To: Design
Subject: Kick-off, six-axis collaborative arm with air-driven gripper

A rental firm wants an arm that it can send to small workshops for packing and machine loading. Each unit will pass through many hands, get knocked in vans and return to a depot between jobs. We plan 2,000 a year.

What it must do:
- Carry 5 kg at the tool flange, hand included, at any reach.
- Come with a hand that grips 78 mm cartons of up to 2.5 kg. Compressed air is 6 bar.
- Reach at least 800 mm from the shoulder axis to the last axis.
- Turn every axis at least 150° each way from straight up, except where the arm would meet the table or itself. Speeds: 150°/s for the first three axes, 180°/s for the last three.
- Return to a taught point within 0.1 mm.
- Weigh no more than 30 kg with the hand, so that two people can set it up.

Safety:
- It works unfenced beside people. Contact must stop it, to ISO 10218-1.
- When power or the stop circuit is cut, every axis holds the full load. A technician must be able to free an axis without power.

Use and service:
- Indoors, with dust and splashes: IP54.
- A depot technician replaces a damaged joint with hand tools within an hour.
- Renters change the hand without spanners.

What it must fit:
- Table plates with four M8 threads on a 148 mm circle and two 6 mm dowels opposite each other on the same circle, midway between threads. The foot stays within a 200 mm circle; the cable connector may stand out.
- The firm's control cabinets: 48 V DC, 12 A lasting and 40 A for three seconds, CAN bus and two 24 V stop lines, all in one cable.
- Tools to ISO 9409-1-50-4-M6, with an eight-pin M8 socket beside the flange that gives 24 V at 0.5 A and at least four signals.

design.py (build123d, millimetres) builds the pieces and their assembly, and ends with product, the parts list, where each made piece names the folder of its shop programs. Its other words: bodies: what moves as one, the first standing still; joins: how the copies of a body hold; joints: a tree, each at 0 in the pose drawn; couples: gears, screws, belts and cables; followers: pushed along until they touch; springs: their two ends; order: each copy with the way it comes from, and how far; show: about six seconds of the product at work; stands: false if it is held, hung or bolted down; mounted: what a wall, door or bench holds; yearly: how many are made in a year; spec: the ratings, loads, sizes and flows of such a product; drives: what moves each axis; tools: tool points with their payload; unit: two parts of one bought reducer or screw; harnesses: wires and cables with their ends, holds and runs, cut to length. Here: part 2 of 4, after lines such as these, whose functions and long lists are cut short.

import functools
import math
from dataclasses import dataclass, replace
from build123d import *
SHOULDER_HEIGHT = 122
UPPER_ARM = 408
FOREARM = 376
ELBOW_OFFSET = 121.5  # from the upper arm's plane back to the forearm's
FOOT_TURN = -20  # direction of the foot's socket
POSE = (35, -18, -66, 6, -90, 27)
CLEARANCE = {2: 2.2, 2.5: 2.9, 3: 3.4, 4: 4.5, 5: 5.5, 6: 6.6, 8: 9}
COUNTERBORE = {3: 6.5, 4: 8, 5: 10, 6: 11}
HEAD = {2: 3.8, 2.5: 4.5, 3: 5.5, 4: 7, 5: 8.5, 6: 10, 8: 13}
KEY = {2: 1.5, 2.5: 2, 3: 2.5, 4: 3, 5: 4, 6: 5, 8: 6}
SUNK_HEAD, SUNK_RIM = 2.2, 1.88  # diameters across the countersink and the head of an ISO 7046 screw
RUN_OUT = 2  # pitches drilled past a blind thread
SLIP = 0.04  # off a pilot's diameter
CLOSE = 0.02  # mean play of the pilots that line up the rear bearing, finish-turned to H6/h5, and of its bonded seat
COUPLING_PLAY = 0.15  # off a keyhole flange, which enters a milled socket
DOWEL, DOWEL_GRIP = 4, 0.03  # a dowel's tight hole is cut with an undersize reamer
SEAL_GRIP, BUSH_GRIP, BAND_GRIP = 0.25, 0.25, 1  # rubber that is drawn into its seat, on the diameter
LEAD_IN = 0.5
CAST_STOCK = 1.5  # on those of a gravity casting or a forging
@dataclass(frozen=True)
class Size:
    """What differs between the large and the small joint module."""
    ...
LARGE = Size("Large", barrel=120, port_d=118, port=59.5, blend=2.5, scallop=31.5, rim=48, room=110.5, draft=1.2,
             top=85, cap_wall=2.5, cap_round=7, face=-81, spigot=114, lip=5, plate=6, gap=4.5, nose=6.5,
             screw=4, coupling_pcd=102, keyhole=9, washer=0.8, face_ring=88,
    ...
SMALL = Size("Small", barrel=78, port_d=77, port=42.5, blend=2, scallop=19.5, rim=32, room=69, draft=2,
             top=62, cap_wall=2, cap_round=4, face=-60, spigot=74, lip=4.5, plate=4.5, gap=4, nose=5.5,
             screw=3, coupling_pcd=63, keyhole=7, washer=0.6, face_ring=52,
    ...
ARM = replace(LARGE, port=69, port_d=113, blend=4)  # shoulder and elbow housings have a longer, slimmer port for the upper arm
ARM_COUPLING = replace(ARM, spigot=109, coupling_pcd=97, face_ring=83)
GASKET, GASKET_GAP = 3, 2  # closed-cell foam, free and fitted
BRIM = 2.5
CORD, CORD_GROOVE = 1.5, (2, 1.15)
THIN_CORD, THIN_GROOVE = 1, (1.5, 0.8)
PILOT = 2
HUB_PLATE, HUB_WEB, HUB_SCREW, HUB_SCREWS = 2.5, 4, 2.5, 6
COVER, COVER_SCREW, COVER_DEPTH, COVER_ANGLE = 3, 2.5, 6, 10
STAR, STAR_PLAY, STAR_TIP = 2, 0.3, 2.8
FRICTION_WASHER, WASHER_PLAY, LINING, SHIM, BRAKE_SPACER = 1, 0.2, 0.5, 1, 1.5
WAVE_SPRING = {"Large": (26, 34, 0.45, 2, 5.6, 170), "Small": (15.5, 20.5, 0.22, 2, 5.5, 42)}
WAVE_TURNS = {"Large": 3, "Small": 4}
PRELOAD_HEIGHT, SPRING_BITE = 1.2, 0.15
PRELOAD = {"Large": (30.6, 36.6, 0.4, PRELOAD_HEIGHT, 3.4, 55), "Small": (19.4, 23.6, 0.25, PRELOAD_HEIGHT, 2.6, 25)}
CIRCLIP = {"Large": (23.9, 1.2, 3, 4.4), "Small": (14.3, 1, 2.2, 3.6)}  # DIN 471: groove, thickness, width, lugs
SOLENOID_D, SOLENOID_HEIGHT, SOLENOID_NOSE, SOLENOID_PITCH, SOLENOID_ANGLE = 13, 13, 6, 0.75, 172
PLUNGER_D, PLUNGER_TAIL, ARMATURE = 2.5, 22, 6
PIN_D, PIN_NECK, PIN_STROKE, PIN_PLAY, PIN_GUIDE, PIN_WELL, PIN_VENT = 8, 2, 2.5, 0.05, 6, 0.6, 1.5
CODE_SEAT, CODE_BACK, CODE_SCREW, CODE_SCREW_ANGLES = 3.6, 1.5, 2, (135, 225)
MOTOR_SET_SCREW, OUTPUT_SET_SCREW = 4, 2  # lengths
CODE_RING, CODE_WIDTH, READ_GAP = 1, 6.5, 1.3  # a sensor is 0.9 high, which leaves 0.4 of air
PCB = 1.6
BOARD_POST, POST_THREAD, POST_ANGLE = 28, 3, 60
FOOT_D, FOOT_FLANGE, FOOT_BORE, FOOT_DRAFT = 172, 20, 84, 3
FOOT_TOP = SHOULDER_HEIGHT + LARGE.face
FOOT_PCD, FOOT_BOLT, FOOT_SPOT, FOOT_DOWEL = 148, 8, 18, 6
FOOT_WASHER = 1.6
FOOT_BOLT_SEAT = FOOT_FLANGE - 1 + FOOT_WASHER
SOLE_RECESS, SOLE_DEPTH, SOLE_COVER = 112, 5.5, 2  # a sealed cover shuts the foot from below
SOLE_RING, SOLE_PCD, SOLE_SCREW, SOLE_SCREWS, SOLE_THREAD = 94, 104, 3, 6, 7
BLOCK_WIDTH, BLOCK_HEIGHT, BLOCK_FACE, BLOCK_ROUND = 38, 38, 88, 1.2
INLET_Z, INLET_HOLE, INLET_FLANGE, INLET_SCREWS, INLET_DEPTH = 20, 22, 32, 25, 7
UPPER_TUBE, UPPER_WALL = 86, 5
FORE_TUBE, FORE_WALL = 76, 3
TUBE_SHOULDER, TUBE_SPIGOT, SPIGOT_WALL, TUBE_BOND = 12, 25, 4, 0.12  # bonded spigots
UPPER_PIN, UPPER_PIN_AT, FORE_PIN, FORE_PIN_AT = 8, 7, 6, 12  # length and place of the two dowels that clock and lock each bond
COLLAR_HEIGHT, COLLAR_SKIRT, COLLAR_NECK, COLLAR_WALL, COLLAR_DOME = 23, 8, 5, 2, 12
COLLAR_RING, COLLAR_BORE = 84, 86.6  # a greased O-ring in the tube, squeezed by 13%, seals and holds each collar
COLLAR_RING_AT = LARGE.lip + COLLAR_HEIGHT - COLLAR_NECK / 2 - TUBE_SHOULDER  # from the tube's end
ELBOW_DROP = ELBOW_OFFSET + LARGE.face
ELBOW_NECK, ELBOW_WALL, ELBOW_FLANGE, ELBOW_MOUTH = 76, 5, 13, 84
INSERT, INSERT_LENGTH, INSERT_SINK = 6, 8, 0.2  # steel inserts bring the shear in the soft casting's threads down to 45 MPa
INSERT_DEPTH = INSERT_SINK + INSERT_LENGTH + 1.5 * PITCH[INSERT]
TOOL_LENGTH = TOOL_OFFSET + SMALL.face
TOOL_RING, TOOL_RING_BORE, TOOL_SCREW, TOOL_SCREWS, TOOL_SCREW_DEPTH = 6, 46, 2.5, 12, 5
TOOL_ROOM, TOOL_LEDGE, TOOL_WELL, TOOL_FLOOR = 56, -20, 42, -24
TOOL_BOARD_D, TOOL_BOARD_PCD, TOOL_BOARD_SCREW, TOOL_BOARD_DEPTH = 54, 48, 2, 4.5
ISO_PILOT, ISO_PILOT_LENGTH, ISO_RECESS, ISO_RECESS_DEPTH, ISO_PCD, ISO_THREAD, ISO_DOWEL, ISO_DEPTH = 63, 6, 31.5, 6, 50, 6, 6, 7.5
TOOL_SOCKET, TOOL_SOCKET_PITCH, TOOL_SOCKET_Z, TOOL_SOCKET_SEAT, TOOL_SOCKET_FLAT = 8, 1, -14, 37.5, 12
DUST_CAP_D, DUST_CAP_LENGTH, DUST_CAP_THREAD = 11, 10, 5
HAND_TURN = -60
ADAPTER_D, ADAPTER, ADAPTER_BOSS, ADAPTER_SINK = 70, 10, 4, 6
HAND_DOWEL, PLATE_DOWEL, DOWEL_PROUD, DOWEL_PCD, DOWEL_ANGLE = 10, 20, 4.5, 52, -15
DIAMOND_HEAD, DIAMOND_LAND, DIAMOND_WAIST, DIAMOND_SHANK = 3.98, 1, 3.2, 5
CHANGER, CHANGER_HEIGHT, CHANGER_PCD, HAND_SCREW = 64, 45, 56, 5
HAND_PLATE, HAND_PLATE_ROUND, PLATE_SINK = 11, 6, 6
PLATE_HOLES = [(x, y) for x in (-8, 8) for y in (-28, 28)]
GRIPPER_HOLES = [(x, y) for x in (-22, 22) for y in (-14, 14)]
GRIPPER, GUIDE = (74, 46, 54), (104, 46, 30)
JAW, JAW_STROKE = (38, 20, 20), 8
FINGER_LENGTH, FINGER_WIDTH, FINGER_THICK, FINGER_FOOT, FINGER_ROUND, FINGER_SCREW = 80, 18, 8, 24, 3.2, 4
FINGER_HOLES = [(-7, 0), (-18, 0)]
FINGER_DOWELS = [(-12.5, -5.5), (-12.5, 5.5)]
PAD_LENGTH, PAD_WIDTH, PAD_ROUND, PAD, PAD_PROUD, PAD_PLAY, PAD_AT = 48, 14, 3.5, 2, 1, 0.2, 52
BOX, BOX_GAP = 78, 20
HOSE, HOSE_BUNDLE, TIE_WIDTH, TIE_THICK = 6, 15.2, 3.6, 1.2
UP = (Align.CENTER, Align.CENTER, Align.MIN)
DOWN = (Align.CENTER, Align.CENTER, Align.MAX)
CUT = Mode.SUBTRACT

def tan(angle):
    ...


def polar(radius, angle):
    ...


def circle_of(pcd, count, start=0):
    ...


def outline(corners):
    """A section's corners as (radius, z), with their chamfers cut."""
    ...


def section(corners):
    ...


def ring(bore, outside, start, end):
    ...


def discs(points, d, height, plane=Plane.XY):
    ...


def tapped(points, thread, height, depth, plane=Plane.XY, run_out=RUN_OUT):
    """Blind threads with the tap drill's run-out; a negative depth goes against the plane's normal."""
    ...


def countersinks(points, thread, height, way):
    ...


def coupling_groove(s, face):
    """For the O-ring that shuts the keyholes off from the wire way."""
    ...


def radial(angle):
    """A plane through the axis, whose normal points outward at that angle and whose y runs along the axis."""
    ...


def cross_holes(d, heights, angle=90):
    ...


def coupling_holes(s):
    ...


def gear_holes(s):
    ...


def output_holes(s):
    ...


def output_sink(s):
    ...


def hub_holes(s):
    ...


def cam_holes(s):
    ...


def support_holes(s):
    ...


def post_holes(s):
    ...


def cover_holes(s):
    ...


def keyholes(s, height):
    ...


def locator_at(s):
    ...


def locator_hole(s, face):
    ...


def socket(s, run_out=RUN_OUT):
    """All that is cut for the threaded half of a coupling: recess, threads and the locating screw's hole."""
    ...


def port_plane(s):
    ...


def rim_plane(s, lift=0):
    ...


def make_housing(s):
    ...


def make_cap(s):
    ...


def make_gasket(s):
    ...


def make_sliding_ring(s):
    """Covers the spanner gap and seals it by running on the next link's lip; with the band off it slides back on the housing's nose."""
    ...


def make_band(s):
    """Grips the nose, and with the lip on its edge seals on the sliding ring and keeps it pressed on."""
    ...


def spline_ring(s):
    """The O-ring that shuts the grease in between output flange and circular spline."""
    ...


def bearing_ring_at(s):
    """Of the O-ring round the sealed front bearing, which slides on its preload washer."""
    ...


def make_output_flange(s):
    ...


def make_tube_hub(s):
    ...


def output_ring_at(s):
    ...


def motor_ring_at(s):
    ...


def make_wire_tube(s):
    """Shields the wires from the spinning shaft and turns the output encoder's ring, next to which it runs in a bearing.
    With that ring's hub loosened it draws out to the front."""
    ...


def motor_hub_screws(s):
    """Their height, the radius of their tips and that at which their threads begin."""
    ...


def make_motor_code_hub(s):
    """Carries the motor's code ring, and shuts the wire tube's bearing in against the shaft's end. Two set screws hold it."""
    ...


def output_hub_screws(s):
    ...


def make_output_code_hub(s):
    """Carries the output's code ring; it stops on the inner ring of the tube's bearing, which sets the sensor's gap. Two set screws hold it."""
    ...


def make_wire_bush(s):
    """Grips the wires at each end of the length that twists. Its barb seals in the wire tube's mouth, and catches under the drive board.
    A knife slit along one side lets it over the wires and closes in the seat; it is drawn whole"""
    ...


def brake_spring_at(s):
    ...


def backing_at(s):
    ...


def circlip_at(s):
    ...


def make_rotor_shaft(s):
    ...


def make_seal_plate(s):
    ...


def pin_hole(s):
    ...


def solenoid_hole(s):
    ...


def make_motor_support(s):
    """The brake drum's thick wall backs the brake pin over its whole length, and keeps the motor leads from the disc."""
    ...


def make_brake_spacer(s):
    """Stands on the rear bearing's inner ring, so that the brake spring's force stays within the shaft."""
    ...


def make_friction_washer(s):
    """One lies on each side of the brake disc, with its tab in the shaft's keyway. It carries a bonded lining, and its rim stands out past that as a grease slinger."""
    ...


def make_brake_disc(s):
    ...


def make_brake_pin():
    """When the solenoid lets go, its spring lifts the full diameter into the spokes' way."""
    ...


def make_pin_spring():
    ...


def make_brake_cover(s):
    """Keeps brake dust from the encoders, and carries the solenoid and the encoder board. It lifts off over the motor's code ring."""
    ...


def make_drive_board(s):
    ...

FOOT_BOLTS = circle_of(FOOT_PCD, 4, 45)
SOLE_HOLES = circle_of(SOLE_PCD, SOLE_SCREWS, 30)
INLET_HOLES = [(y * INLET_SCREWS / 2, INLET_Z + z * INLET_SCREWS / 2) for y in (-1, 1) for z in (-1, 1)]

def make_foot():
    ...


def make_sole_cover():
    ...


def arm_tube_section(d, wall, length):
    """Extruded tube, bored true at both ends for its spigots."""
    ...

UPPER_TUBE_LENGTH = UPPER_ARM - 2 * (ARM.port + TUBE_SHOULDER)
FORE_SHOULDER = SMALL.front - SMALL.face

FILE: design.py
FORE_TUBE_LENGTH = FOREARM - ELBOW_NECK - SMALL.port - FORE_SHOULDER
UPPER_PINS = (UPPER_PIN_AT, UPPER_TUBE_LENGTH - UPPER_PIN_AT)
FORE_PINS = (FORE_PIN_AT, FORE_TUBE_LENGTH - FORE_PIN_AT)
FORE_SPIGOT = FORE_TUBE - 2 * FORE_WALL + 1 - TUBE_BOND
FORE_BORE = round(FORE_SPIGOT) - 2 * SPIGOT_WALL
ELBOW_BORE = FORE_BORE - 2  # the elbow's wall thickens toward its neck and runs into this bore of the spigot without a step


def make_upper_arm_tube():
    with BuildPart() as tube:
        revolve(section(arm_tube_section(UPPER_TUBE, UPPER_WALL, UPPER_TUBE_LENGTH)))
        for z in (COLLAR_RING_AT, UPPER_TUBE_LENGTH - COLLAR_RING_AT):
            revolve(section(ring(COLLAR_RING, UPPER_TUBE + 1, z - CORD_GROOVE[0] / 2, z + CORD_GROOVE[0] / 2)), mode=CUT)
        add(cross_holes(DOWEL, UPPER_PINS), mode=CUT)
    return tube.part


def make_forearm_tube():
    with BuildPart() as tube:
        revolve(section(arm_tube_section(FORE_TUBE, FORE_WALL, FORE_TUBE_LENGTH)))
        add(cross_holes(DOWEL, FORE_PINS, 0), mode=CUT)
    return tube.part


def make_collar():
    """Hides the coupling screws at each end of the upper arm; it sits on an O-ring and slides back for the spanner, led in by 20 degrees both ways."""
    d, neck, dome_end, lead = ARM.port_d + 0.8, UPPER_TUBE + 2 * COLLAR_WALL + 0.6, COLLAR_HEIGHT - COLLAR_NECK, 1.2
    mouth, skirt = COLLAR_BORE + 2 * lead * tan(20), d - 0.6
    rounds = {(skirt, COLLAR_SKIRT): COLLAR_DOME, (neck + 0.4, dome_end + 0.5): 3, (skirt - 2 * COLLAR_WALL, COLLAR_SKIRT - 0.8): COLLAR_DOME - COLLAR_WALL}
    outer, throat, inner = rounds
    with BuildPart() as collar:
        with BuildSketch(Plane.XZ) as sketch:
            Polygon(*outline([(d - 2 * COLLAR_WALL, 0), (d, 0), outer, throat, (neck, COLLAR_HEIGHT, LEAD_IN), (mouth, COLLAR_HEIGHT),
                              (COLLAR_BORE, COLLAR_HEIGHT - lead), (COLLAR_BORE, dome_end + 0.5), (mouth, dome_end + 0.5 - lead), inner]), align=None)
            for (across, z), radius in rounds.items():
                fillet(sketch.vertices().sort_by_distance((across / 2, z, 0))[0], radius)
        revolve()
    return collar.part


def elbow_sections(wall, neck_wall):
    """Circles that fan round the inside of the bend, from the coupling's face to the forearm tube."""
    r, tube, wires = LARGE.port_d / 2, FORE_TUBE / 2, []
    for angle in range(0, 91, 30):
        c, s = polar(1, angle)
        inner = Vector(r + (ELBOW_NECK - r) * (1 - c), 0, (tube - ELBOW_DROP) * s)
        outer = Vector(ELBOW_NECK - (ELBOW_NECK + r) * c, 0, -(ELBOW_DROP + tube) * s)
        across = inner - outer
        plane = Plane((inner + outer) / 2, x_dir=across, z_dir=across.cross(Vector(0, 1, 0)))
        wires.append(Wire([Edge.make_circle(across.length / 2 - (wall if angle < 90 else neck_wall), plane)]))
    return wires


NECK_PLANE = Plane((ELBOW_NECK, 0, -ELBOW_DROP), x_dir=(0, 1, 0), z_dir=(1, 0, 0))
NECK_AXIS = Axis(NECK_PLANE.origin, NECK_PLANE.z_dir)


@functools.cache
def elbow_room(prints=2):
    """The elbow's inside, which runs out past both mouths."""
    with BuildPart() as room:
        add(Solid.make_loft(elbow_sections(ELBOW_WALL, (FORE_TUBE - ELBOW_BORE) / 2)))
        split(bisect_by=Plane.XY.offset(-ELBOW_FLANGE - 1), keep=Keep.BOTTOM)
        extrude(discs([(0, 0)], ELBOW_MOUTH, LARGE.lip + CAST_STOCK + prints), -(LARGE.lip + CAST_STOCK + prints + ELBOW_FLANGE + 3))
        extrude(discs([(0, 0)], ELBOW_BORE, 0, NECK_PLANE), TUBE_SPIGOT + CAST_STOCK + prints)
    return room.part


@functools.cache
def elbow_body():
    with BuildPart() as body:
        add(Solid.make_loft(elbow_sections(0, 0)))
        mouth, lip = LARGE.port_d + 0.4, LARGE.lip + CAST_STOCK
        revolve(section([(0, -0.5), (mouth, -0.5), (mouth, lip - 0.5), (ELBOW_MOUTH - 2, lip + 0.5), (0, lip + 0.5)]))
        extrude(discs([(0, 0)], FORE_TUBE + 0.4, -1, NECK_PLANE), CAST_STOCK + 1)
        spigot, end = FORE_SPIGOT + 2 * CAST_STOCK, TUBE_SPIGOT + CAST_STOCK
        revolve(NECK_PLANE * section([(0, 0), (spigot, 0), (spigot, end - 0.5), (FORE_BORE - 4, end), (0, end)]), NECK_AXIS)
    return body.part


def make_elbow():
    with BuildPart() as elbow:
        add(elbow_body())
        add(elbow_room(), mode=CUT)
        split(bisect_by=Plane.XY.offset(LARGE.lip), keep=Keep.BOTTOM)
        add(socket(LARGE), mode=CUT)
        add(tapped(coupling_holes(LARGE), INSERT, 0, -INSERT_DEPTH), mode=CUT)
        revolve(NECK_PLANE * section([(FORE_SPIGOT, 0), (FORE_TUBE + 2, 0), (FORE_TUBE + 2, TUBE_SPIGOT + 3), (0, TUBE_SPIGOT + 3),
                                      (0, TUBE_SPIGOT), (FORE_SPIGOT, TUBE_SPIGOT, LEAD_IN)]), NECK_AXIS, mode=CUT)
        add(NECK_PLANE * cross_holes(DOWEL - DOWEL_GRIP, [FORE_PIN_AT], 0), mode=CUT)
    return elbow.part


def forearm_flange_section():
    s, end = SMALL, FORE_SHOULDER + TUBE_SPIGOT
    return [(s.neck - 12, 0, 1), (s.spigot - COUPLING_PLAY, 0, LEAD_IN), (s.spigot - COUPLING_PLAY, FORE_SHOULDER), (FORE_SPIGOT, FORE_SHOULDER),
            (FORE_SPIGOT, end, LEAD_IN), (FORE_BORE, end, 1), (FORE_BORE, FORE_SHOULDER + 3), (s.neck - 12, FORE_SHOULDER + 3, 1)]


def make_forearm_flange():
    s = SMALL
    with BuildPart() as flange:
        revolve(section(forearm_flange_section()))
        revolve(section(ring(s.neck, s.spigot + 1, s.plate, s.plate + s.gap)), mode=CUT)
        revolve(coupling_groove(s, 0), mode=CUT)
        extrude(keyholes(s, 0), s.plate, mode=CUT)
        add(cross_holes(DOWEL - DOWEL_GRIP, [FORE_SHOULDER + FORE_PIN_AT]), mode=CUT)
        add(locator_hole(s, 0), mode=CUT)
    return flange.part


# ---- Tool end, with the coupling's face on z = 0
TOOL_RING_HOLES = circle_of(SMALL.coupling_pcd, TOOL_SCREWS, 180 / TOOL_SCREWS)
TOOL_BOARD_HOLES = circle_of(TOOL_BOARD_PCD, 4, 90)[:3]
ISO_HOLES = circle_of(ISO_PCD, 4, 45)
ISO_DOWEL_AT = [(ISO_PCD / 2, 0)]
CHANGER_HOLES = circle_of(CHANGER_PCD, 4, 45)
ADAPTER_HOLES = circle_of(CHANGER_PCD, 4, 45 + HAND_TURN)
CHANGER_DOWELS = circle_of(DOWEL_PCD, 2, DOWEL_ANGLE)
ADAPTER_DOWELS = circle_of(DOWEL_PCD, 2, DOWEL_ANGLE + HAND_TURN)
PLATE_DOWELS = circle_of(DOWEL_PCD, 2)


def tool_ring_section():
    s, low = SMALL, -TOOL_RING - PILOT
    return [(TOOL_RING_BORE, low, LEAD_IN), (TOOL_ROOM - SLIP, low, LEAD_IN), (TOOL_ROOM - SLIP, -TOOL_RING), (s.port_d, -TOOL_RING, 0.3),
            (s.port_d, s.lip), (s.spigot, s.lip, LEAD_IN), (s.spigot, 0), (TOOL_RING_BORE, 0, LEAD_IN)]


def make_tool_ring():
    with BuildPart() as part:
        revolve(section(tool_ring_section()))
        add(socket(SMALL), mode=CUT)
        extrude(discs(coupling_holes(SMALL), SMALL.screw, 0), -TOOL_RING, mode=CUT)
        extrude(discs(TOOL_RING_HOLES, CLEARANCE[TOOL_SCREW], 0), -TOOL_RING, mode=CUT)
        add(countersinks(TOOL_RING_HOLES, TOOL_SCREW, 0, -1), mode=CUT)
    return part.part


def tool_body_section():
    low, step, d = -TOOL_LENGTH, ISO_PILOT_LENGTH - TOOL_LENGTH, SMALL.port_d
    return [(0, low + ISO_RECESS_DEPTH), (ISO_RECESS, low + ISO_RECESS_DEPTH), (ISO_RECESS, low, LEAD_IN), (ISO_PILOT, low, LEAD_IN),
            (ISO_PILOT, step), (d, step, 1), (d, -TOOL_RING, 0.3), (TOOL_ROOM, -TOOL_RING, LEAD_IN), (TOOL_ROOM, TOOL_LEDGE),
            (TOOL_WELL, TOOL_LEDGE), (TOOL_WELL, TOOL_FLOOR), (0, TOOL_FLOOR)]


def make_tool_body():
    with BuildPart() as body:
        revolve(section(tool_body_section()))
        add(tapped(TOOL_RING_HOLES, TOOL_SCREW, -TOOL_RING, -TOOL_SCREW_DEPTH), mode=CUT)
        add(tapped(TOOL_BOARD_HOLES, TOOL_BOARD_SCREW, TOOL_LEDGE, -TOOL_BOARD_DEPTH), mode=CUT)
        add(tapped(ISO_HOLES, ISO_THREAD, -TOOL_LENGTH, ISO_DEPTH), mode=CUT)
        extrude(discs(ISO_DOWEL_AT, ISO_DOWEL, -TOOL_LENGTH), ISO_DEPTH, mode=CUT)
        extrude(discs([(0, TOOL_SOCKET_Z)], TOOL_SOCKET, TOOL_ROOM / 2 - 2, Plane.YZ), SMALL.port_d / 4, mode=CUT)
        with Locations((TOOL_SOCKET_SEAT, 0, TOOL_SOCKET_Z)):
            Box(2, SMALL.port_d, TOOL_SOCKET_FLAT, align=(Align.MIN, Align.CENTER, Align.CENTER), mode=CUT)
    return body.part


def make_tool_board():
    with BuildPart() as board:
        Cylinder(TOOL_BOARD_D / 2, PCB, align=UP)
        extrude(discs(TOOL_BOARD_HOLES, CLEARANCE[TOOL_BOARD_SCREW], 0), PCB, mode=CUT)
    return board.part


def make_dust_cap():
    """Knurled cap on the tool socket's M8 x 1 thread."""
    core, end = TOOL_SOCKET - TOOL_SOCKET_PITCH, DUST_CAP_THREAD + RUN_OUT * TOOL_SOCKET_PITCH
    with BuildPart() as cap:
        revolve(section([(TOOL_SOCKET, 0), (DUST_CAP_D, 0, 0.3), (DUST_CAP_D, DUST_CAP_LENGTH, 0.8), (0, DUST_CAP_LENGTH), (0, end),
                         (core, end), (core, DUST_CAP_THREAD), (TOOL_SOCKET, DUST_CAP_THREAD)]))
    return cap.part


# ---- Hand, each piece with its upper face on z = 0
def adapter_section():
    boss = ISO_RECESS - SLIP
    return [(20, -ADAPTER), (ADAPTER_D, -ADAPTER, LEAD_IN), (ADAPTER_D, 0, LEAD_IN), (boss, 0), (boss, ADAPTER_BOSS, LEAD_IN), (20, ADAPTER_BOSS)]


def make_adapter_plate():
    with BuildPart() as plate:
        revolve(section(adapter_section()))
        extrude(discs(ISO_HOLES, CLEARANCE[ISO_THREAD], 0), -ADAPTER, mode=CUT)
        extrude(discs(ISO_HOLES, COUNTERBORE[ISO_THREAD], -ADAPTER), ADAPTER_SINK, mode=CUT)
        extrude(discs(ISO_DOWEL_AT, ISO_DOWEL - DOWEL_GRIP, 0), -ADAPTER, mode=CUT)
        extrude(discs(ADAPTER_DOWELS, DOWEL - DOWEL_GRIP, 0), -ADAPTER, mode=CUT)
        extrude(discs(ADAPTER_HOLES, HAND_SCREW, 0), -ADAPTER, mode=CUT)
    return plate.part


def make_gripper_plate():
    with BuildPart() as plate:
        with BuildSketch():
            RectangleRounded(CHANGER, CHANGER, HAND_PLATE_ROUND)
        extrude(amount=-HAND_PLATE)
        extrude(discs(PLATE_HOLES, CLEARANCE[FINGER_SCREW], 0), -HAND_PLATE, mode=CUT)
        extrude(discs(GRIPPER_HOLES, CLEARANCE[HAND_SCREW], 0), -HAND_PLATE, mode=CUT)
        extrude(discs(GRIPPER_HOLES, COUNTERBORE[HAND_SCREW], 0), -PLATE_SINK, mode=CUT)
        extrude(discs(PLATE_DOWELS, DOWEL - DOWEL_GRIP, 0), -HAND_PLATE, mode=CUT)
    return plate.part


PAD_PLANE = Plane((PAD, 0, -PAD_AT), x_dir=(0, 0, 1), z_dir=(-1, 0, 0))


def pad_outline(play):
    with BuildSketch() as sketch:
        RectangleRounded(PAD_LENGTH + play, PAD_WIDTH + play, PAD_ROUND)
    return sketch.sketch


def make_finger():
    """An angle with a pocket for its pad, whose gripping face lies on x = 0."""
    with BuildPart() as finger:
        with BuildSketch(Plane.XZ) as side:
            Polygon((-FINGER_FOOT, 0), (-FINGER_FOOT, -FINGER_THICK), (PAD_PROUD, -FINGER_THICK), (PAD_PROUD, 2 - FINGER_LENGTH),
                    (PAD_PROUD + 1, -FINGER_LENGTH), (FINGER_THICK, -FINGER_LENGTH), (FINGER_THICK, 0), align=None)
            fillet(side.vertices().sort_by_distance((PAD_PROUD, -FINGER_THICK, 0))[0], FINGER_ROUND)
        extrude(amount=FINGER_WIDTH / 2, both=True)
        extrude(discs(FINGER_HOLES, CLEARANCE[FINGER_SCREW], 0), -FINGER_THICK, mode=CUT)
        extrude(discs(FINGER_DOWELS, DOWEL - DOWEL_GRIP, 0), -FINGER_THICK, mode=CUT)
        extrude(PAD_PLANE * pad_outline(PAD_PLAY), PAD, mode=CUT)
    return finger.part


def make_finger_pad():
    with BuildPart() as pad:
        extrude(pad_outline(0), PAD)
    return pad.part


# ---- Bought pieces
def make_ring(bore, outside, start, end):
    with BuildPart() as part:
        revolve(section(ring(bore, outside, start, end)))
    return part.part


def raceway(s, d):
    """The vee in which the crossed rollers run."""
    middle, half = (s.gear + s.race_at + s.brim - BRIM) / 2, 0.75 * s.screw
    return [(d, middle - half), (d + 2 * half, middle), (d, middle + half)]


def make_outer_race(s):
    start, end, bore = s.gear + s.race_at, s.brim - BRIM, s.race_d + 0.1
    with BuildPart() as race:
        revolve(section([(bore, start), (s.gear_d, start, 0.3), (s.gear_d, end), (bore, end), *raceway(s, bore)[::-1]]))
        extrude(discs(gear_holes(s), CLEARANCE[s.screw], start), end - start, mode=CUT)
    return race.part


def make_inner_race(s):
    """The turning ring; its set of crossed rollers is drawn as one ridge"""
    start, end, bore = s.gear + s.spline_width, s.brim - BRIM - 0.5, s.cup_d + 2
    with BuildPart() as race:
        revolve(section([(bore, start), (s.race_d, start), *raceway(s, s.race_d), (s.race_d, end), (bore, end)]))
        extrude(discs(output_holes(s), s.screw, start), 9, mode=CUT)
    return race.part


def make_circular_spline(s):
    with BuildPart() as spline:
        end = s.gear + s.spline_width
        revolve(section([(s.cup_d + 0.2, s.gear), (s.spline_d, s.gear, LEAD_IN), (s.spline_d, end), (s.cup_d + 0.2, end)]))
        extrude(discs(output_holes(s), CLEARANCE[s.screw], s.gear), s.spline_width, mode=CUT)
    return spline.part


def make_flexspline(s):
    bore, rim, skin = s.cup_d - 1.2, s.o_ring - 3, s.brim - BRIM + 0.5
    with BuildPart() as hat:
        revolve(section([(bore, s.gear), (s.cup_d, s.gear), (s.cup_d, skin), (rim, skin), (rim, s.brim - BRIM), (s.gear_d, s.brim - BRIM),
                         (s.gear_d, s.brim, 0.3), (rim, s.brim), (rim, skin + 0.6), (bore, skin + 0.6)]))
        extrude(discs(gear_holes(s), CLEARANCE[s.screw], s.brim), -BRIM, mode=CUT)
    return hat.part


def make_wave_generator(s):
    """The cam with its flexible ball bearing; the oval is drawn round"""
    d = s.cup_d - 1.4
    with BuildPart() as cam:
        revolve(section([(s.bearing[0] + 1, s.gear), (d, s.gear), (d, s.gear + s.spline_width), (s.bearing[0] + 1, s.gear + s.spline_width, LEAD_IN)]))
        for z in (s.gear, s.gear + s.spline_width - 1):
            revolve(section(ring(0.8 * d, 0.94 * d, z, z + 1)), mode=CUT)
        extrude(discs(cam_holes(s), CLEARANCE[s.cam_screw], s.gear), s.spline_width, mode=CUT)
    return cam.part


def stator_slots(s):
    outside, bore = s.stator[:2]
    with BuildSketch(Plane.XY.offset(s.stator_at)) as sketch:
        with PolarLocations((outside + bore) / 4 - 1, 18):
            Rectangle((outside - bore) / 2 - 4.4, bore / 12)
    return sketch.sketch


def make_stator(s):
    outside, bore, stack, _ = s.stator
    with BuildPart() as stator:
        revolve(section([(bore, s.stator_at), (outside, s.stator_at), (outside, s.stator_at + stack, LEAD_IN), (bore, s.stator_at + stack)]))
        extrude(stator_slots(s), stack, mode=CUT)
    return stator.part


def make_windings(s):
    _, bore, stack, ends = s.stator
    with BuildPart() as copper:
        extrude(stator_slots(s), stack)
        for z in (s.stator_at - ends, s.stator_at + stack):
            revolve(section(ring(bore + 1, s.sleeve[1] - 1.6, z, z + ends)))
    return copper.part


def make_rotor(s):
    d, stack = s.stator[1] - 1.2, s.stator[2]
    with BuildPart() as rotor:
        revolve(section([(s.rotor_bore, s.stator_at), (d, s.stator_at), (d, s.stator_at + stack), (s.rotor_bore, s.stator_at + stack, LEAD_IN)]))
        with BuildSketch(Plane.XY.offset(s.stator_at)):
            with PolarLocations(d / 2, 16):
                Rectangle(3, 0.8)
        extrude(amount=stack, mode=CUT)
    return rotor.part


def ball_track(d, width):
    half = width / 5
    return [(d, width / 2 - half), (d + 2 * half, width / 2), (d, width / 2 + half)]


def make_bearing_inner(sizes):
    """Of a greased and sealed deep-groove bearing; its balls are drawn as one ridge"""
    bore, _, width, race = sizes
    with BuildPart() as part:
        revolve(section([(bore, 0, 0.3), (race, 0), *ball_track(race, width), (race, width), (bore, width, 0.3)]))
    return part.part


def make_bearing_outer(sizes):
    _, outside, width, race = sizes
    bore = race + 0.1
    with BuildPart() as part:
        revolve(section([(bore, 0), (outside, 0, 0.3), (outside, width, 0.3), (bore, width), *ball_track(bore, width)[::-1]]))
    return part.part


def make_lip_seal(s):
    bore, outside, width = s.seal
    tight = outside + SEAL_GRIP
    with BuildPart() as seal:
        revolve(section([(outside - 2, 0), (tight, 0), (tight, width, LEAD_IN), (bore + 1, width), (bore - 0.1, 1), (bore + 1.6, 0.5),
                         (bore + 3, width - 1.2), (outside - 2, width - 1.2)]))
    return seal.part


def make_o_ring(bore, cord=CORD):
    with BuildPart() as part:
        Torus((bore + cord) / 2, cord / 2)
    return part.part


def make_wave_washer(bore, outside, sheet, high):
    """Its three crests and troughs are drawn a little into what they press on."""
    middle = (high - sheet) / 2
    rims = [Edge.make_spline([(*polar(d / 2, a), middle + polar(middle + SPRING_BITE, 3 * a)[0]) for a in range(0, 360, 10)], periodic=True) for d in (bore, outside)]
    with BuildPart() as spring:
        extrude(Face.make_surface_from_curves(*rims), sheet, dir=(0, 0, 1))
    return spring.part


def make_wave_spring(s):
    """Flat wire with three and a half waves a turn, coiled crest to crest; the outer crests are drawn a little into what they press on."""
    (bore, outside, sheet, high, _, _), turns = WAVE_SPRING[s.name], WAVE_TURNS[s.name]
    pitch = (high + 2 * SPRING_BITE) / turns
    swing = (pitch - sheet - CLOSE) / 2
    heights = {a: pitch * (a // 360 + max(a % 360 / 60 - 5, 0)) + swing - polar(swing, 3.5 * a)[0] - SPRING_BITE for a in range(0, 360 * turns - 50, 10)}
    rims = [Edge.make_spline([(*polar(d / 2, a), z) for a, z in heights.items()], parameters=list(heights)) for d in (bore, outside)]
    with BuildPart() as spring:
        extrude(Face.make_surface_from_curves(*rims), sheet, dir=(0, 0, 1))
    return spring.part


def make_circlip(s):
    groove, thick, width, lug = CIRCLIP[s.name]
    r = groove / 2
    with BuildPart() as clip:
        with BuildSketch():
            with Locations((0, 0.2 * width)):
                Circle(r + 0.8 * width)
            Rectangle(3 * lug, r + lug, align=(Align.CENTER, Align.MAX))
            Circle(r + lug, mode=Mode.INTERSECT)
            Circle(r, mode=CUT)
            Rectangle(lug, r + 2 * lug, align=(Align.CENTER, Align.MAX), mode=CUT)
            with Locations((-lug, -r - lug / 4), (lug, -r - lug / 4)):
                Circle(lug / 4.5, mode=CUT)
        extrude(amount=thick)
    return clip.part


def make_solenoid():
    """Tubular push solenoid on a threaded nose; its conical pole is drawn flat"""
    bore, room = PLUNGER_D + 0.1, ARMATURE + 0.1
    with BuildPart() as case:
        revolve(section([(bore, -COVER), (SOLENOID_NOSE, -COVER), (SOLENOID_NOSE, 0), (SOLENOID_D, 0), (SOLENOID_D, SOLENOID_HEIGHT, LEAD_IN),
                         (bore, SOLENOID_HEIGHT), (bore, 8 + PIN_STROKE), (room, 8 + PIN_STROKE), (room, 1), (bore, 1)]))
    return case.part


def make_plunger():
    """Drawn switched on. Its tail stands out of the drive board: with the cap off, a finger on it frees the joint without power."""
    with BuildPart() as rod:
        revolve(section([(0, -COVER - PIN_STROKE), (PLUNGER_D, -COVER - PIN_STROKE, 0.3), (PLUNGER_D, 1), (ARMATURE, 1), (ARMATURE, 8), (PLUNGER_D, 8),
                         (PLUNGER_D, PLUNGER_TAIL, 0.3), (0, PLUNGER_TAIL)]))
    return rod.part


def hexagon(flats, height):
    with BuildSketch(Plane.XY.offset(height)) as sketch:
        RegularPolygon(flats / 2, 6, major_radius=False)
    return sketch.sketch


def make_standoff(thread, length, stud, flats):
    with BuildPart() as post:
        extrude(hexagon(flats, 0), length)
        Cylinder(thread / 2, stud, align=DOWN)
        extrude(discs([(0, 0)], thread, length), -2 * thread, mode=CUT)
    return post.part


@functools.cache
def make_cap_screw(thread, length):
    with BuildPart() as screw:
        revolve(section([(0, -length), (thread, -length), (thread, 0), (HEAD[thread], 0), (HEAD[thread], thread, thread / 10), (0, thread)]))
        extrude(hexagon(KEY[thread], thread), -0.55 * thread, mode=CUT)
    return screw.part


def make_foot_bolt():
    """It goes on 15 mm into the table, and is drawn down to the table's face"""
    return make_cap_screw(FOOT_BOLT, FOOT_BOLT_SEAT)


def make_coupling_screw(s):
    """Hexagon screw with a captive washer, which bears on z = 0."""
    with BuildPart() as screw:
        Cylinder(s.screw, s.washer, align=UP)
        extrude(hexagon(HEAD[s.screw], s.washer), {3: 2, 4: 2.8}[s.screw])
        Cylinder(s.screw / 2, s.lengths[0] - s.washer, align=DOWN)
    return screw.part


def make_sunk_screw(thread, length):
    """Countersunk, with a cross recess."""
    head, rim = SUNK_HEAD * thread, SUNK_RIM * thread
    with BuildPart() as recess:
        for sides in ((rim, thread / 4), (thread / 4, rim)):
            Box(*sides, thread, align=DOWN)
        Cone(0.2 * thread, 0.6 * thread, 0.6 * thread, align=DOWN, mode=Mode.INTERSECT)
    with BuildPart() as screw:
        revolve(section([(0, -length), (thread, -length), (thread, (thread - head) / 2), (rim, (rim - head) / 2), (rim, 0), (0, 0)]))
        add(recess.part, mode=CUT)
    return screw.part


def make_set_screw(thread, length):
    with BuildPart() as screw:
        Cylinder(thread / 2, length, align=DOWN)
        extrude(hexagon({2: 0.9, 2.5: 1.3}[thread], 0), -length / 3, mode=CUT)
    return screw.part


def make_diamond_pin():
    """Its shank is pressed in below z = 0; its head bears on two lands, toward +y and -y."""
    half, r, waist = DIAMOND_LAND / 2, DIAMOND_HEAD / 2, DIAMOND_WAIST / 2
    land = math.sqrt(r**2 - half**2)
    with BuildPart() as pin:
        revolve(section([(0, -DIAMOND_SHANK), (DOWEL, -DIAMOND_SHANK, 0.3), (DOWEL, 0), (DIAMOND_HEAD, 0), (DIAMOND_HEAD, DOWEL_PROUD, LEAD_IN), (0, DOWEL_PROUD)]))
        with BuildSketch(), PolarLocations(0, 2):
            Polygon((waist, 0), (half, -land), (half, -DOWEL), (DOWEL, -DOWEL), (DOWEL, DOWEL), (half, DOWEL), (half, land), align=None)
        extrude(amount=DOWEL_PROUD, mode=CUT)
    return pin.part


def make_inlet():
    """Square-flange socket for the cabinet's cable; the gasket that comes with it is drawn as part of the flange"""
    with BuildPart() as inlet:
        with BuildSketch():
            RectangleRounded(INLET_FLANGE, INLET_FLANGE, 3)
            with GridLocations(INLET_SCREWS, INLET_SCREWS, 2, 2):
                Circle(CLEARANCE[3] / 2, mode=CUT)
        extrude(amount=2.5)
        revolve(section([(0, -10), (INLET_HOLE - 0.4, -10, LEAD_IN), (INLET_HOLE - 0.4, 0), (24, 0), (24, 16), (19, 16), (19, 5), (0, 5)]))
    return inlet.part


def make_plug():
    with BuildPart() as plug:
        revolve(section([(0, 5), (18.8, 5, LEAD_IN), (18.8, 16), (24, 16), (24, 7), (29, 7, 1), (29, 22, 1), (22, 22), (20, 44), (25, 44, 1),
                         (25, 56, 2), (16, 56), (15, 64), (0, 64)]))
        with BuildSketch(Plane.XY.offset(7)):
            with PolarLocations(15.5, 12):
                Circle(1.6)
        extrude(amount=15, mode=CUT)
    return plug.part


def make_tool_socket():
    """Eight-pin M8 connector, IEC 61076-2-104."""
    with BuildPart() as shell:
        revolve(section([(0, -7), (TOOL_SOCKET, -7), (TOOL_SOCKET, 0), (10, 0), (10, 1.5), (TOOL_SOCKET, 1.5), (TOOL_SOCKET, 5),
                         (5.6, 5), (5.6, 0), (0, 0)]))
        extrude(discs([(0, 0), *circle_of(3.6, 7)], 0.6, 0), 4)
    return shell.part


CHANGER_PORTS = [(-8, -29), (8, -29)]
GRIPPER_PORTS = [(-9, -48), (9, -48)]
CHECK_VALVE = (46, 16, 14)  # a block between the gripper's ports and their elbows
VALVE_HOLES = [(-19, -48), (19, -48)]
CHANGER_FACE_SCREW, JAW_END_SCREW = (-21, -39.5), (0, 15)


def sunk_head(spot, thread, x):
    """What shows of a bought unit's own socket screw, flush in a face that looks along +x: the gap round its head, and its socket."""
    with BuildPart() as mark:
        with BuildSketch(Plane.YZ.offset(x)):
            with Locations(spot):
                Circle(COUNTERBORE[thread] / 2)
                Circle(HEAD[thread] / 2, mode=CUT)
                RegularPolygon(KEY[thread] / 2, 6, major_radius=False)
        extrude(amount=-thread / 2)
    return mark.part


def make_tool_changer():
    with BuildPart() as changer:
        with BuildSketch():
            RectangleRounded(CHANGER, CHANGER, HAND_PLATE_ROUND)
        extrude(amount=-CHANGER_HEIGHT)
        chamfer(changer.edges().filter_by(Plane.XY), 0.8)
        extrude(discs(CHANGER_HOLES, CLEARANCE[HAND_SCREW], 0), -CHANGER_HEIGHT, mode=CUT)
        extrude(discs(CHANGER_HOLES, COUNTERBORE[HAND_SCREW], -22), -CHANGER_HEIGHT, mode=CUT)
        extrude(discs(PLATE_HOLES, FINGER_SCREW, -CHANGER_HEIGHT), 11, mode=CUT)
        extrude(discs(CHANGER_DOWELS, DOWEL + CLOSE, 0), -DOWEL_PROUD - 1, mode=CUT)
        extrude(discs(PLATE_DOWELS, DOWEL + CLOSE, -CHANGER_HEIGHT), DOWEL_PROUD + 1, mode=CUT)
        extrude(discs(CHANGER_PORTS, 5, CHANGER / 2, Plane.XZ), -6, mode=CUT)
        add(sunk_head(CHANGER_FACE_SCREW, 3, CHANGER / 2), mode=CUT)
    return changer.part


def jaw_section(play):
    with BuildSketch(Plane.YZ) as sketch:
        Rectangle(JAW[1] + play, JAW[2], align=(Align.CENTER, Align.MIN))
        with Locations((0, JAW[2] - 4)):
            Rectangle(JAW[1] + 10 + play, 8 + play)
    return sketch.sketch


JAW_INNER = BOX / 2 + FINGER_THICK + 2 - JAW[0]

JAW_SQUEEZE = 2  # stroke that is left when the fingers meet the box


def make_gripper():
    low = -GRIPPER[2] - GUIDE[2]
    with BuildPart() as gripper:
        Box(*GRIPPER, align=DOWN)
        with Locations((0, 0, low)):
            Box(*GUIDE, align=UP)
        chamfer(gripper.edges().filter_by(Axis.Z), 2)
        for turn in (0, 180):
            extrude(Rot(0, 0, turn) * Pos(JAW_INNER - JAW_SQUEEZE, 0, low) * jaw_section(0.1), GUIDE[0], mode=CUT)
        extrude(discs(GRIPPER_HOLES, HAND_SCREW, 0), -10, mode=CUT)
        extrude(discs(PLATE_DOWELS, DOWEL + CLOSE, 0), -DOWEL_PROUD - 1, mode=CUT)
        extrude(discs(GRIPPER_PORTS, 5, GRIPPER[1] / 2, Plane.XZ), -6, mode=CUT)
        extrude(discs(VALVE_HOLES, 3, GRIPPER[1] / 2, Plane.XZ), -8, mode=CUT)
    return gripper.part


def make_check_valve():
    """Keeps the air in the gripper's closing side until the opening side is fed. It is drawn open, and its O-rings as part of the block"""
    thick = CHECK_VALVE[2]
    with BuildPart() as valve:
        with Locations((0, GRIPPER_PORTS[0][1], 0)):
            Box(*CHECK_VALVE, align=UP)
        chamfer(valve.edges().filter_by(Axis.Z), 1)
        extrude(discs(GRIPPER_PORTS, 3, 0), thick, mode=CUT)
        extrude(discs(GRIPPER_PORTS, 5, thick), -6, mode=CUT)
        extrude(discs(VALVE_HOLES, CLEARANCE[3], 0), thick, mode=CUT)
    return valve.part


def make_jaw():
    """Drawn in the finger's frame."""
    with BuildPart() as jaw:
        extrude(Pos(JAW_INNER - BOX / 2, 0, 0) * jaw_section(0), JAW[0])
        extrude(discs(FINGER_HOLES, FINGER_SCREW, 0), 10, mode=CUT)
        extrude(discs(FINGER_DOWELS, DOWEL + CLOSE, 0), DOWEL_PROUD + 1, mode=CUT)
        add(sunk_head(JAW_END_SCREW, 3, JAW_INNER - BOX / 2 + JAW[0]), mode=CUT)
    return jaw.part


FITTING_HEIGHT, FITTING_REACH = 13, 21


def make_air_fitting():
    """Push-in elbow, M5 to 6 mm hose, which goes in from +x."""
    mouth = Plane((0, 0, FITTING_HEIGHT), z_dir=(1, 0, 0))
    with BuildPart() as fitting:
        Cylinder(2.5, 4, align=DOWN)
        extrude(hexagon(8, 0), 4)
        revolve(section([(0, 4), (11, 4), (11, FITTING_HEIGHT), (0, FITTING_HEIGHT)]))
        revolve(mouth * section([(0, -6.4), (12.8, -6.4, 2), (12.8, FITTING_REACH - 2.5, 0.6), (10, FITTING_REACH - 2.5), (10, FITTING_REACH),
                                 (6.2, FITTING_REACH), (6.2, 6), (0, 6)]), Axis(mouth.origin, mouth.z_dir))
        extrude(discs([(0, 0)], 2.5, -4), FITTING_HEIGHT + 4, mode=CUT)
        extrude(discs([(0, 0)], 3, -2, mouth), 9, mode=CUT)
    return fitting.part


def make_hose_tie(tube):
    """Double-loop cable tie: one loop round an arm's tube, the other, on +x, round the sleeved hoses."""
    with BuildPart() as tie:
        with BuildSketch():
            for grow, mode in ((TIE_THICK, Mode.ADD), (0, CUT)):
                Circle(tube / 2 + grow, mode=mode)
                with Locations((hose_offset(tube), 0)):
                    Circle(HOSE_BUNDLE / 2 + grow, mode=mode)
        extrude(amount=TIE_WIDTH / 2, both=True)
        with Locations((hose_offset(tube) + HOSE_BUNDLE / 2 + 3, 0, 0)):
            Box(5, 7, TIE_WIDTH + 3)
    return tie.part


def make_neck_tie(neck):
    """Two crossed cable ties: one round a housing's port, the other, on +x, round the hoses, which it leads round the joint."""
    with BuildPart() as tie:
        revolve(section(ring(neck, neck + 2 * TIE_THICK, -TIE_WIDTH / 2, TIE_WIDTH / 2)))
        with BuildSketch(Plane.XZ):
            with Locations((hose_offset(neck), 0)):
                Circle(HOSE_BUNDLE / 2 + TIE_THICK)
                Circle(HOSE_BUNDLE / 2, mode=CUT)
        extrude(amount=TIE_WIDTH / 2, both=True)
        with Locations((hose_offset(neck) + HOSE_BUNDLE / 2 + 3, 0, 0)):
            Box(5, TIE_WIDTH + 3, 7)
    return tie.part


def hose_offset(tube):
    return (tube + HOSE_BUNDLE) / 2 + 1.5 * TIE_THICK


def make_box():
    with BuildPart() as box:
        Box(BOX, BOX, BOX, align=DOWN)
        fillet(box.edges(), 1)
    return box.part


# ---- Where everything stands
def spin(angle):
    return Rot(0, 0, angle)


def lift(z):
    return Pos(0, 0, z)


FLIP = Rot(180, 0, 0)


@dataclass
class Module:
    """One joint: its size, its number in the arm, the frames of its housing and its output, and their links."""
    size: Size
    number: int
    at: Location
    out: Location
    housing_link: str
    output_link: str


FOOT_AT = spin(FOOT_TURN)
NEXT_WRIST = (port_plane(SMALL).location * lift(-SMALL.face)).inverse()
OUT_1 = FOOT_AT * lift(SHOULDER_HEIGHT)
AT_1 = OUT_1 * spin(180 + POSE[0])
OUT_2 = AT_1 * port_plane(LARGE).location * lift(-LARGE.face)
AT_2 = OUT_2 * spin(POSE[1])
AT_3 = AT_2 * Pos(UPPER_ARM, 0, 0) * spin(180)
OUT_3 = AT_3 * spin(180 + POSE[2])
AT_4 = OUT_3 * Pos(FOREARM, 0, -ELBOW_OFFSET) * Rot(0, 180, 0)
OUT_4 = AT_4 * spin(POSE[3])
AT_5 = OUT_4 * NEXT_WRIST
OUT_5 = AT_5 * spin(POSE[4])
AT_6 = OUT_5 * NEXT_WRIST
OUT_6 = AT_6 * spin(180 + POSE[5])
MODULES = [Module(LARGE, 1, AT_1, OUT_1, "shoulder", "base"), Module(ARM, 2, AT_2, OUT_2, "upper arm", "shoulder"),
           Module(ARM, 3, AT_3, OUT_3, "upper arm", "forearm"), Module(SMALL, 4, AT_4, OUT_4, "forearm", "wrist 1"),
           Module(SMALL, 5, AT_5, OUT_5, "wrist 1", "wrist 2"), Module(SMALL, 6, AT_6, OUT_6, "wrist 2", "hand")]
BIG, WRISTS = MODULES[:3], MODULES[3:]

PORTS = [m.at * port_plane(m.size).location for m in MODULES]
ELBOW_AT = OUT_3 * lift(LARGE.face)
TOOL_AT = OUT_6 * lift(SMALL.face)
COUPLINGS = [(FOOT_AT * lift(FOOT_TOP), LARGE), (PORTS[0], LARGE), (PORTS[1], ARM_COUPLING), (PORTS[2], ARM_COUPLING), (ELBOW_AT, LARGE),
             *[(frame, SMALL) for frame in (*PORTS[3:], TOOL_AT)]]
FOREARM_END = PORTS[3] * lift(-SMALL.face)
INLET_AT = FOOT_AT * Pos(BLOCK_FACE, 0, INLET_Z) * Rot(0, 90, 0)
TOOL_SOCKET_AT = TOOL_AT * Pos(TOOL_SOCKET_SEAT, 0, TOOL_SOCKET_Z) * Rot(0, 90, 0)
FLANGE_AT = TOOL_AT * lift(-TOOL_LENGTH)
CHANGER_AT = FLANGE_AT * lift(-ADAPTER) * spin(HAND_TURN)
PLATE_AT = CHANGER_AT * lift(-CHANGER_HEIGHT)
GRIPPER_AT = PLATE_AT * lift(-HAND_PLATE)
VALVE_AT = GRIPPER_AT * Plane.XZ.offset(GRIPPER[1] / 2).location
JAWS_AT = GRIPPER_AT * lift(-GRIPPER[2] - GUIDE[2])
FINGERS_AT = [JAWS_AT * spin(turn) * Pos(BOX / 2, 0, 0) for turn in (0, 180)]
FITTINGS_AT = [frame * Plane((x, -side, z), x_dir=(0, 0, 1), z_dir=(0, -1, 0)).location
               for frame, side, ports in ((CHANGER_AT, CHANGER / 2, CHANGER_PORTS), (GRIPPER_AT, GRIPPER[1] / 2 + CHECK_VALVE[2], GRIPPER_PORTS)) for x, z in ports]
UPPER_TIE_AT = PORTS[1] * lift(40) * spin(-90)
FORE_TIE_AT = ELBOW_AT * NECK_PLANE.location * lift(30) * spin(150)
NECK_TIES_AT = [PORTS[k] * lift(MODULES[k].size.lip - TIE_WIDTH / 2 - 0.2) * spin(angle) for k, angle in ((0, 60), (4, -60), (5, -35))]


def spots(points, z, turn=Location()):
    return [Pos(x, y, z) * turn for x, y in points]


def fixed(modules, piece, places=lambda s: [Location()]):
    """Copies of a piece in the housing frames of these modules."""
    return [m.at * place * piece for m in modules for place in places(m.size)]


def turning(modules, piece, places=lambda s: [Location()]):
    """Copies of a piece in their output frames."""
    return [m.out * place * piece for m in modules for place in places(m.size)]


def copies(frames, piece, places=(Location(),)):
    return [frame * place * piece for frame in frames for place in places]


def bearing_places(s):
    return [lift(s.front_bearing), lift(s.rear_bearing)]


def preload_place(s):
    return [lift(s.front_bearing - PRELOAD_HEIGHT) * spin(30)]


def friction_places(s):
    return [lift(s.deck - FRICTION_WASHER), lift(brake_spring_at(s) - FRICTION_WASHER)]


def lining_places(s):
    return [lift(s.deck), lift(s.deck + LINING + STAR)]


def gasket_place(s):
    return [rim_plane(s, (GASKET_GAP - GASKET) / 2).location]


def o_ring_place(s):
    return [lift(s.brim + CORD_GROOVE[1] / 2)]


def bush_places(m):
    return [m.out * lift(m.size.face) * FLIP, m.at * lift(m.size.board + PCB)]


def solenoid_place(s):
    return spots(solenoid_hole(s), s.cover)


def pin_place(s):
    return spots(pin_hole(s), s.deck)


def pin_spring_place(s):
    return spots(pin_hole(s), s.deck - PIN_GUIDE - PIN_WELL)


def set_screw_places(screws, length):
    z, tip, _ = screws
    return [radial(angle).location * Pos(0, z, tip + length) for angle in CODE_SCREW_ANGLES]


def tube_pin_places(tube, heights, angle):
    """Each dowel ends 0.2 under the tube's skin and points inward."""
    return [radial(angle + side).location * Pos(0, z, tube / 2 - 0.2) * FLIP for z in heights for side in (0, 180)]


UPPER_TUBE_AT = PORTS[1] * lift(TUBE_SHOULDER)
FORE_TUBE_AT = ELBOW_AT * NECK_PLANE.location
UPPER_PINS_AT = [UPPER_TUBE_AT * place for place in tube_pin_places(UPPER_TUBE, UPPER_PINS, 90)]
FORE_PINS_AT = [FORE_TUBE_AT * place for place in tube_pin_places(FORE_TUBE, FORE_PINS, 0)]
# A pressing jig sets each diamond pin's lands square to the line that joins it to its dowel
DIAMOND_PINS_AT = [frame * Pos(-DOWEL_PCD / 2, 0, 0) for frame in (CHANGER_AT * spin(DOWEL_ANGLE) * FLIP, PLATE_AT, GRIPPER_AT * FLIP)]
IN_GROOVE = lift(THIN_GROOVE[1] / 2)


def locator_place(s):
    return Pos(s.port_d / 2 - 0.2, 0, locator_at(s)) * Rot(0, 90, 0)


def coupling_places(couplings):
    return [frame * place for frame, s in couplings for place in spots(coupling_holes(s), s.plate)]


if __name__ == "__main__":
    L, S = LARGE, SMALL
    assembly = Compound(children=[
        FOOT_AT * make_foot(),  # Foot-1
        *copies([FOOT_AT], make_ring(8.4, 16, 0, FOOT_WASHER), spots(FOOT_BOLTS, FOOT_FLANGE - 1)),  # Foot washer
        *copies([FOOT_AT], make_foot_bolt(), spots(FOOT_BOLTS, FOOT_BOLT_SEAT)),  # Foot bolt
        FOOT_AT * lift(SOLE_DEPTH + CORD_GROOVE[1] / 2) * make_o_ring(SOLE_RING),  # Sole O-ring-1
        FOOT_AT * lift(SOLE_DEPTH - SOLE_COVER) * make_sole_cover(),  # Sole cover-1
        *copies([FOOT_AT], make_cap_screw(SOLE_SCREW, 8), spots(SOLE_HOLES, SOLE_DEPTH - SOLE_COVER, FLIP)),  # Sole screw
        INLET_AT * make_inlet(),  # Inlet-1
        *copies([FOOT_AT * Plane.YZ.location], make_cap_screw(3, 8), spots(INLET_HOLES, BLOCK_FACE + 2.5)),  # Inlet screw
        INLET_AT * make_plug(),  # Plug-1

        AT_1 * make_housing(LARGE),  # Base housing-1
        *fixed(BIG[1:], make_housing(ARM)),  # Arm housing
        *fixed(WRISTS, make_housing(SMALL)),  # Wrist housing

        *fixed(BIG, make_cap(L)),  # Large cap
        *fixed(BIG, make_gasket(L), gasket_place),  # Large gasket
        *fixed(BIG, make_sliding_ring(L)),  # Large sliding ring
        *fixed(BIG, make_band(L)),  # Large band
        *fixed(BIG, make_stator(L)),  # Large stator
        *fixed(BIG, make_windings(L)),  # Large windings
        *fixed(BIG, make_rotor(L)),  # Large rotor
        *fixed(BIG, make_rotor_shaft(L)),  # Large rotor shaft
        *fixed(BIG, make_bearing_inner(L.bearing), bearing_places),  # Large bearing inner ring
        *fixed(BIG, make_bearing_outer(L.bearing), bearing_places),  # Large bearing outer ring
        *fixed(BIG, make_motor_support(L)),  # Large motor support
        *fixed(BIG, make_cap_screw(L.screw, L.lengths[3]), lambda s: spots(support_holes(s), s.deck)),  # Large support screw
        *fixed(BIG, make_seal_plate(L)),  # Large seal plate
        *fixed(BIG, make_lip_seal(L), lambda s: [lift(s.brim)]),  # Large lip seal
        *fixed(BIG, make_o_ring(L.o_ring), o_ring_place),  # Large O-ring
        *fixed(BIG, make_flexspline(L)),  # Large flexspline
        *fixed(BIG, make_outer_race(L)),  # Large crossed roller outer ring
        *turning(BIG, make_inner_race(L)),  # Large crossed roller inner ring
        *turning(BIG, make_circular_spline(L)),  # Large circular spline
        *fixed(BIG, make_wave_generator(L)),  # Large wave generator
        *fixed(BIG, make_cap_screw(L.screw, L.lengths[1]), lambda s: spots(gear_holes(s), s.gear + s.race_at, FLIP)),  # Large reducer screw
        *fixed(BIG, make_cap_screw(L.cam_screw, L.lengths[4]), lambda s: spots(cam_holes(s), s.gear, FLIP)),  # Large cam screw
        *turning(BIG, make_wave_washer(*PRELOAD["Large"][:4]), preload_place),  # Large preload washer
        *turning(BIG, make_output_flange(L)),  # Large output flange
        *turning(BIG, make_o_ring(spline_ring(L), THIN_CORD), lambda s: [lift(s.gear - THIN_GROOVE[1] / 2)]),  # Large spline O-ring
        *turning(BIG, make_o_ring(L.bearing[1], THIN_CORD), lambda s: [lift(bearing_ring_at(s))]),  # Large bearing O-ring
        *turning(BIG, make_o_ring(L.face_ring, THIN_CORD), lambda s: [lift(s.face) * IN_GROOVE]),  # Large coupling O-ring
        *turning(BIG, make_cap_screw(L.screw, L.lengths[2]), lambda s: spots(output_holes(s), s.face + output_sink(s), FLIP)),  # Large output screw
        *turning(BIG, make_tube_hub(L)),  # Large tube hub
        *turning(BIG, make_wire_tube(L)),  # Large wire tube
        *copies([place for m in BIG for place in bush_places(m)], make_wire_bush(L)),  # Large wire bush
        *fixed(BIG, make_brake_spacer(L), lambda s: [lift(s.rear_bearing + s.bearing[2])]),  # Large brake spacer
        *fixed(BIG, make_friction_washer(L), friction_places),  # Large friction washer
        *fixed(BIG, make_brake_disc(L), lambda s: [lift(s.deck + LINING)]),  # Large brake disc
        *fixed(BIG, make_ring(*L.lining, 0, LINING), lining_places),  # Large brake lining
        *fixed(BIG, make_ring(L.bearing[0] + 0.1, L.shim, 0, SHIM), lambda s: [lift(backing_at(s))]),  # Large brake shim
        *fixed(BIG, make_wave_spring(L), lambda s: [lift(brake_spring_at(s)) * spin(90)]),  # Large wave spring
        *fixed(BIG, make_circlip(L), lambda s: [lift(circlip_at(s))]),  # Large circlip
        *fixed(BIG, make_brake_cover(L), lambda s: [lift(s.cover - COVER)]),  # Large brake cover
        *fixed(BIG, make_motor_code_hub(L)),  # Large motor code hub
        *fixed(BIG, make_ring(L.code_bore, L.code_ring, 0, CODE_RING), lambda s: [lift(motor_ring_at(s))]),  # Large motor code ring
        *fixed(BIG, make_bearing_outer(L.tube_bearing), lambda s: [lift(s.shaft_end)]),  # Large tube bearing outer ring
        *turning(BIG, make_bearing_inner(L.tube_bearing), lambda s: [lift(s.shaft_end)]),  # Large tube bearing inner ring
        *turning(BIG, make_output_code_hub(L)),  # Large output code hub
        *turning(BIG, make_ring(L.code_bore, L.code_ring, 0, CODE_RING), lambda s: [lift(output_ring_at(s))]),  # Large output code ring
        *fixed(BIG, make_drive_board(L), lambda s: [lift(s.board)]),  # Large drive board
        *fixed(BIG, make_standoff(POST_THREAD, L.cap_post, 6, 5.5), lambda s: spots(post_holes(s), s.board + PCB, spin(30))),  # Large cap standoff

        *fixed(WRISTS, make_cap(S)),  # Small cap
        *fixed(WRISTS, make_gasket(S), gasket_place),  # Small gasket
        *fixed(WRISTS, make_sliding_ring(S)),  # Small sliding ring
        *fixed(WRISTS, make_band(S)),  # Small band
        *fixed(WRISTS, make_stator(S)),  # Small stator
        *fixed(WRISTS, make_windings(S)),  # Small windings
        *fixed(WRISTS, make_rotor(S)),  # Small rotor
        *fixed(WRISTS, make_rotor_shaft(S)),  # Small rotor shaft
        *fixed(WRISTS, make_bearing_inner(S.bearing), bearing_places),  # Small bearing inner ring
        *fixed(WRISTS, make_bearing_outer(S.bearing), bearing_places),  # Small bearing outer ring
        *fixed(WRISTS, make_motor_support(S)),  # Small motor support
        *fixed(WRISTS, make_cap_screw(S.screw, S.lengths[3]), lambda s: spots(support_holes(s), s.deck)),  # Small support screw
        *fixed(WRISTS, make_seal_plate(S)),  # Small seal plate
        *fixed(WRISTS, make_lip_seal(S), lambda s: [lift(s.brim)]),  # Small lip seal
        *fixed(WRISTS, make_o_ring(S.o_ring), o_ring_place),  # Small O-ring
        *fixed(WRISTS, make_flexspline(S)),  # Small flexspline
        *fixed(WRISTS, make_outer_race(S)),  # Small crossed roller outer ring
        *turning(WRISTS, make_inner_race(S)),  # Small crossed roller inner ring
        *turning(WRISTS, make_circular_spline(S)),  # Small circular spline
        *fixed(WRISTS, make_wave_generator(S)),  # Small wave generator
        *fixed(WRISTS, make_cap_screw(S.screw, S.lengths[1]), lambda s: spots(gear_holes(s), s.gear + s.race_at, FLIP)),  # Small reducer screw
        *fixed(WRISTS, make_cap_screw(S.cam_screw, S.lengths[4]), lambda s: spots(cam_holes(s), s.gear, FLIP)),  # Small cam screw
        *turning(WRISTS, make_wave_washer(*PRELOAD["Small"][:4]), preload_place),  # Small preload washer
        *turning(WRISTS, make_output_flange(S)),  # Small output flange
        *turning(WRISTS, make_o_ring(spline_ring(S), THIN_CORD), lambda s: [lift(s.gear - THIN_GROOVE[1] / 2)]),  # Small spline O-ring
        *turning(WRISTS, make_o_ring(S.bearing[1], THIN_CORD), lambda s: [lift(bearing_ring_at(s))]),  # Small bearing O-ring
        *turning(WRISTS, make_o_ring(S.face_ring, THIN_CORD), lambda s: [lift(s.face) * IN_GROOVE]),  # Small coupling O-ring
        *turning(WRISTS, make_cap_screw(S.screw, S.lengths[2]), lambda s: spots(output_holes(s), s.face + output_sink(s), FLIP)),  # Small output screw
        *turning(WRISTS, make_tube_hub(S)),  # Small tube hub
        *turning(WRISTS, make_wire_tube(S)),  # Small wire tube
        *copies([place for m in WRISTS for place in bush_places(m)], make_wire_bush(S)),  # Small wire bush
        *fixed(WRISTS, make_brake_spacer(S), lambda s: [lift(s.rear_bearing + s.bearing[2])]),  # Small brake spacer
        *fixed(WRISTS, make_friction_washer(S), friction_places),  # Small friction washer
        *fixed(WRISTS, make_brake_disc(S), lambda s: [lift(s.deck + LINING)]),  # Small brake disc
        *fixed(WRISTS, make_ring(*S.lining, 0, LINING), lining_places),  # Small brake lining
        *fixed(WRISTS, make_ring(S.bearing[0] + 0.1, S.shim, 0, SHIM), lambda s: [lift(backing_at(s))]),  # Small brake shim
        *fixed(WRISTS, make_wave_spring(S), lambda s: [lift(brake_spring_at(s)) * spin(90)]),  # Small wave spring
        *fixed(WRISTS, make_circlip(S), lambda s: [lift(circlip_at(s))]),  # Small circlip
        *fixed(WRISTS, make_brake_cover(S), lambda s: [lift(s.cover - COVER)]),  # Small brake cover
        *fixed(WRISTS, make_motor_code_hub(S)),  # Small motor code hub
        *fixed(WRISTS, make_ring(S.code_bore, S.code_ring, 0, CODE_RING), lambda s: [lift(motor_ring_at(s))]),  # Small motor code ring
        *fixed(WRISTS, make_bearing_outer(S.tube_bearing), lambda s: [lift(s.shaft_end)]),  # Small tube bearing outer ring
        *turning(WRISTS, make_bearing_inner(S.tube_bearing), lambda s: [lift(s.shaft_end)]),  # Small tube bearing inner ring
        *turning(WRISTS, make_output_code_hub(S)),  # Small output code hub
        *turning(WRISTS, make_ring(S.code_bore, S.code_ring, 0, CODE_RING), lambda s: [lift(output_ring_at(s))]),  # Small output code ring
        *fixed(WRISTS, make_drive_board(S), lambda s: [lift(s.board)]),  # Small drive board
        *fixed(WRISTS, make_standoff(POST_THREAD, S.cap_post, 6, 5.5), lambda s: spots(post_holes(s), s.board + PCB, spin(30))),  # Small cap standoff

        *turning(MODULES, make_sunk_screw(HUB_SCREW, 6), lambda s: spots(hub_holes(s), s.face, FLIP)),  # Hub screw
        *fixed(MODULES, make_cap_screw(COVER_SCREW, 8), lambda s: spots(cover_holes(s), s.cover)),  # Cover screw
        *fixed(MODULES, make_solenoid(), solenoid_place),  # Solenoid
        *fixed(MODULES, make_plunger(), solenoid_place),  # Solenoid plunger
        *fixed(MODULES, make_brake_pin(), pin_place),  # Brake pin
        *fixed(MODULES, make_pin_spring(), pin_spring_place),  # Pin spring
        *fixed(MODULES, make_set_screw(CODE_SCREW, MOTOR_SET_SCREW), lambda s: set_screw_places(motor_hub_screws(s), MOTOR_SET_SCREW)),  # Motor hub screw
        *turning(MODULES, make_set_screw(CODE_SCREW, OUTPUT_SET_SCREW), lambda s: set_screw_places(output_hub_screws(s), OUTPUT_SET_SCREW)),  # Output hub screw
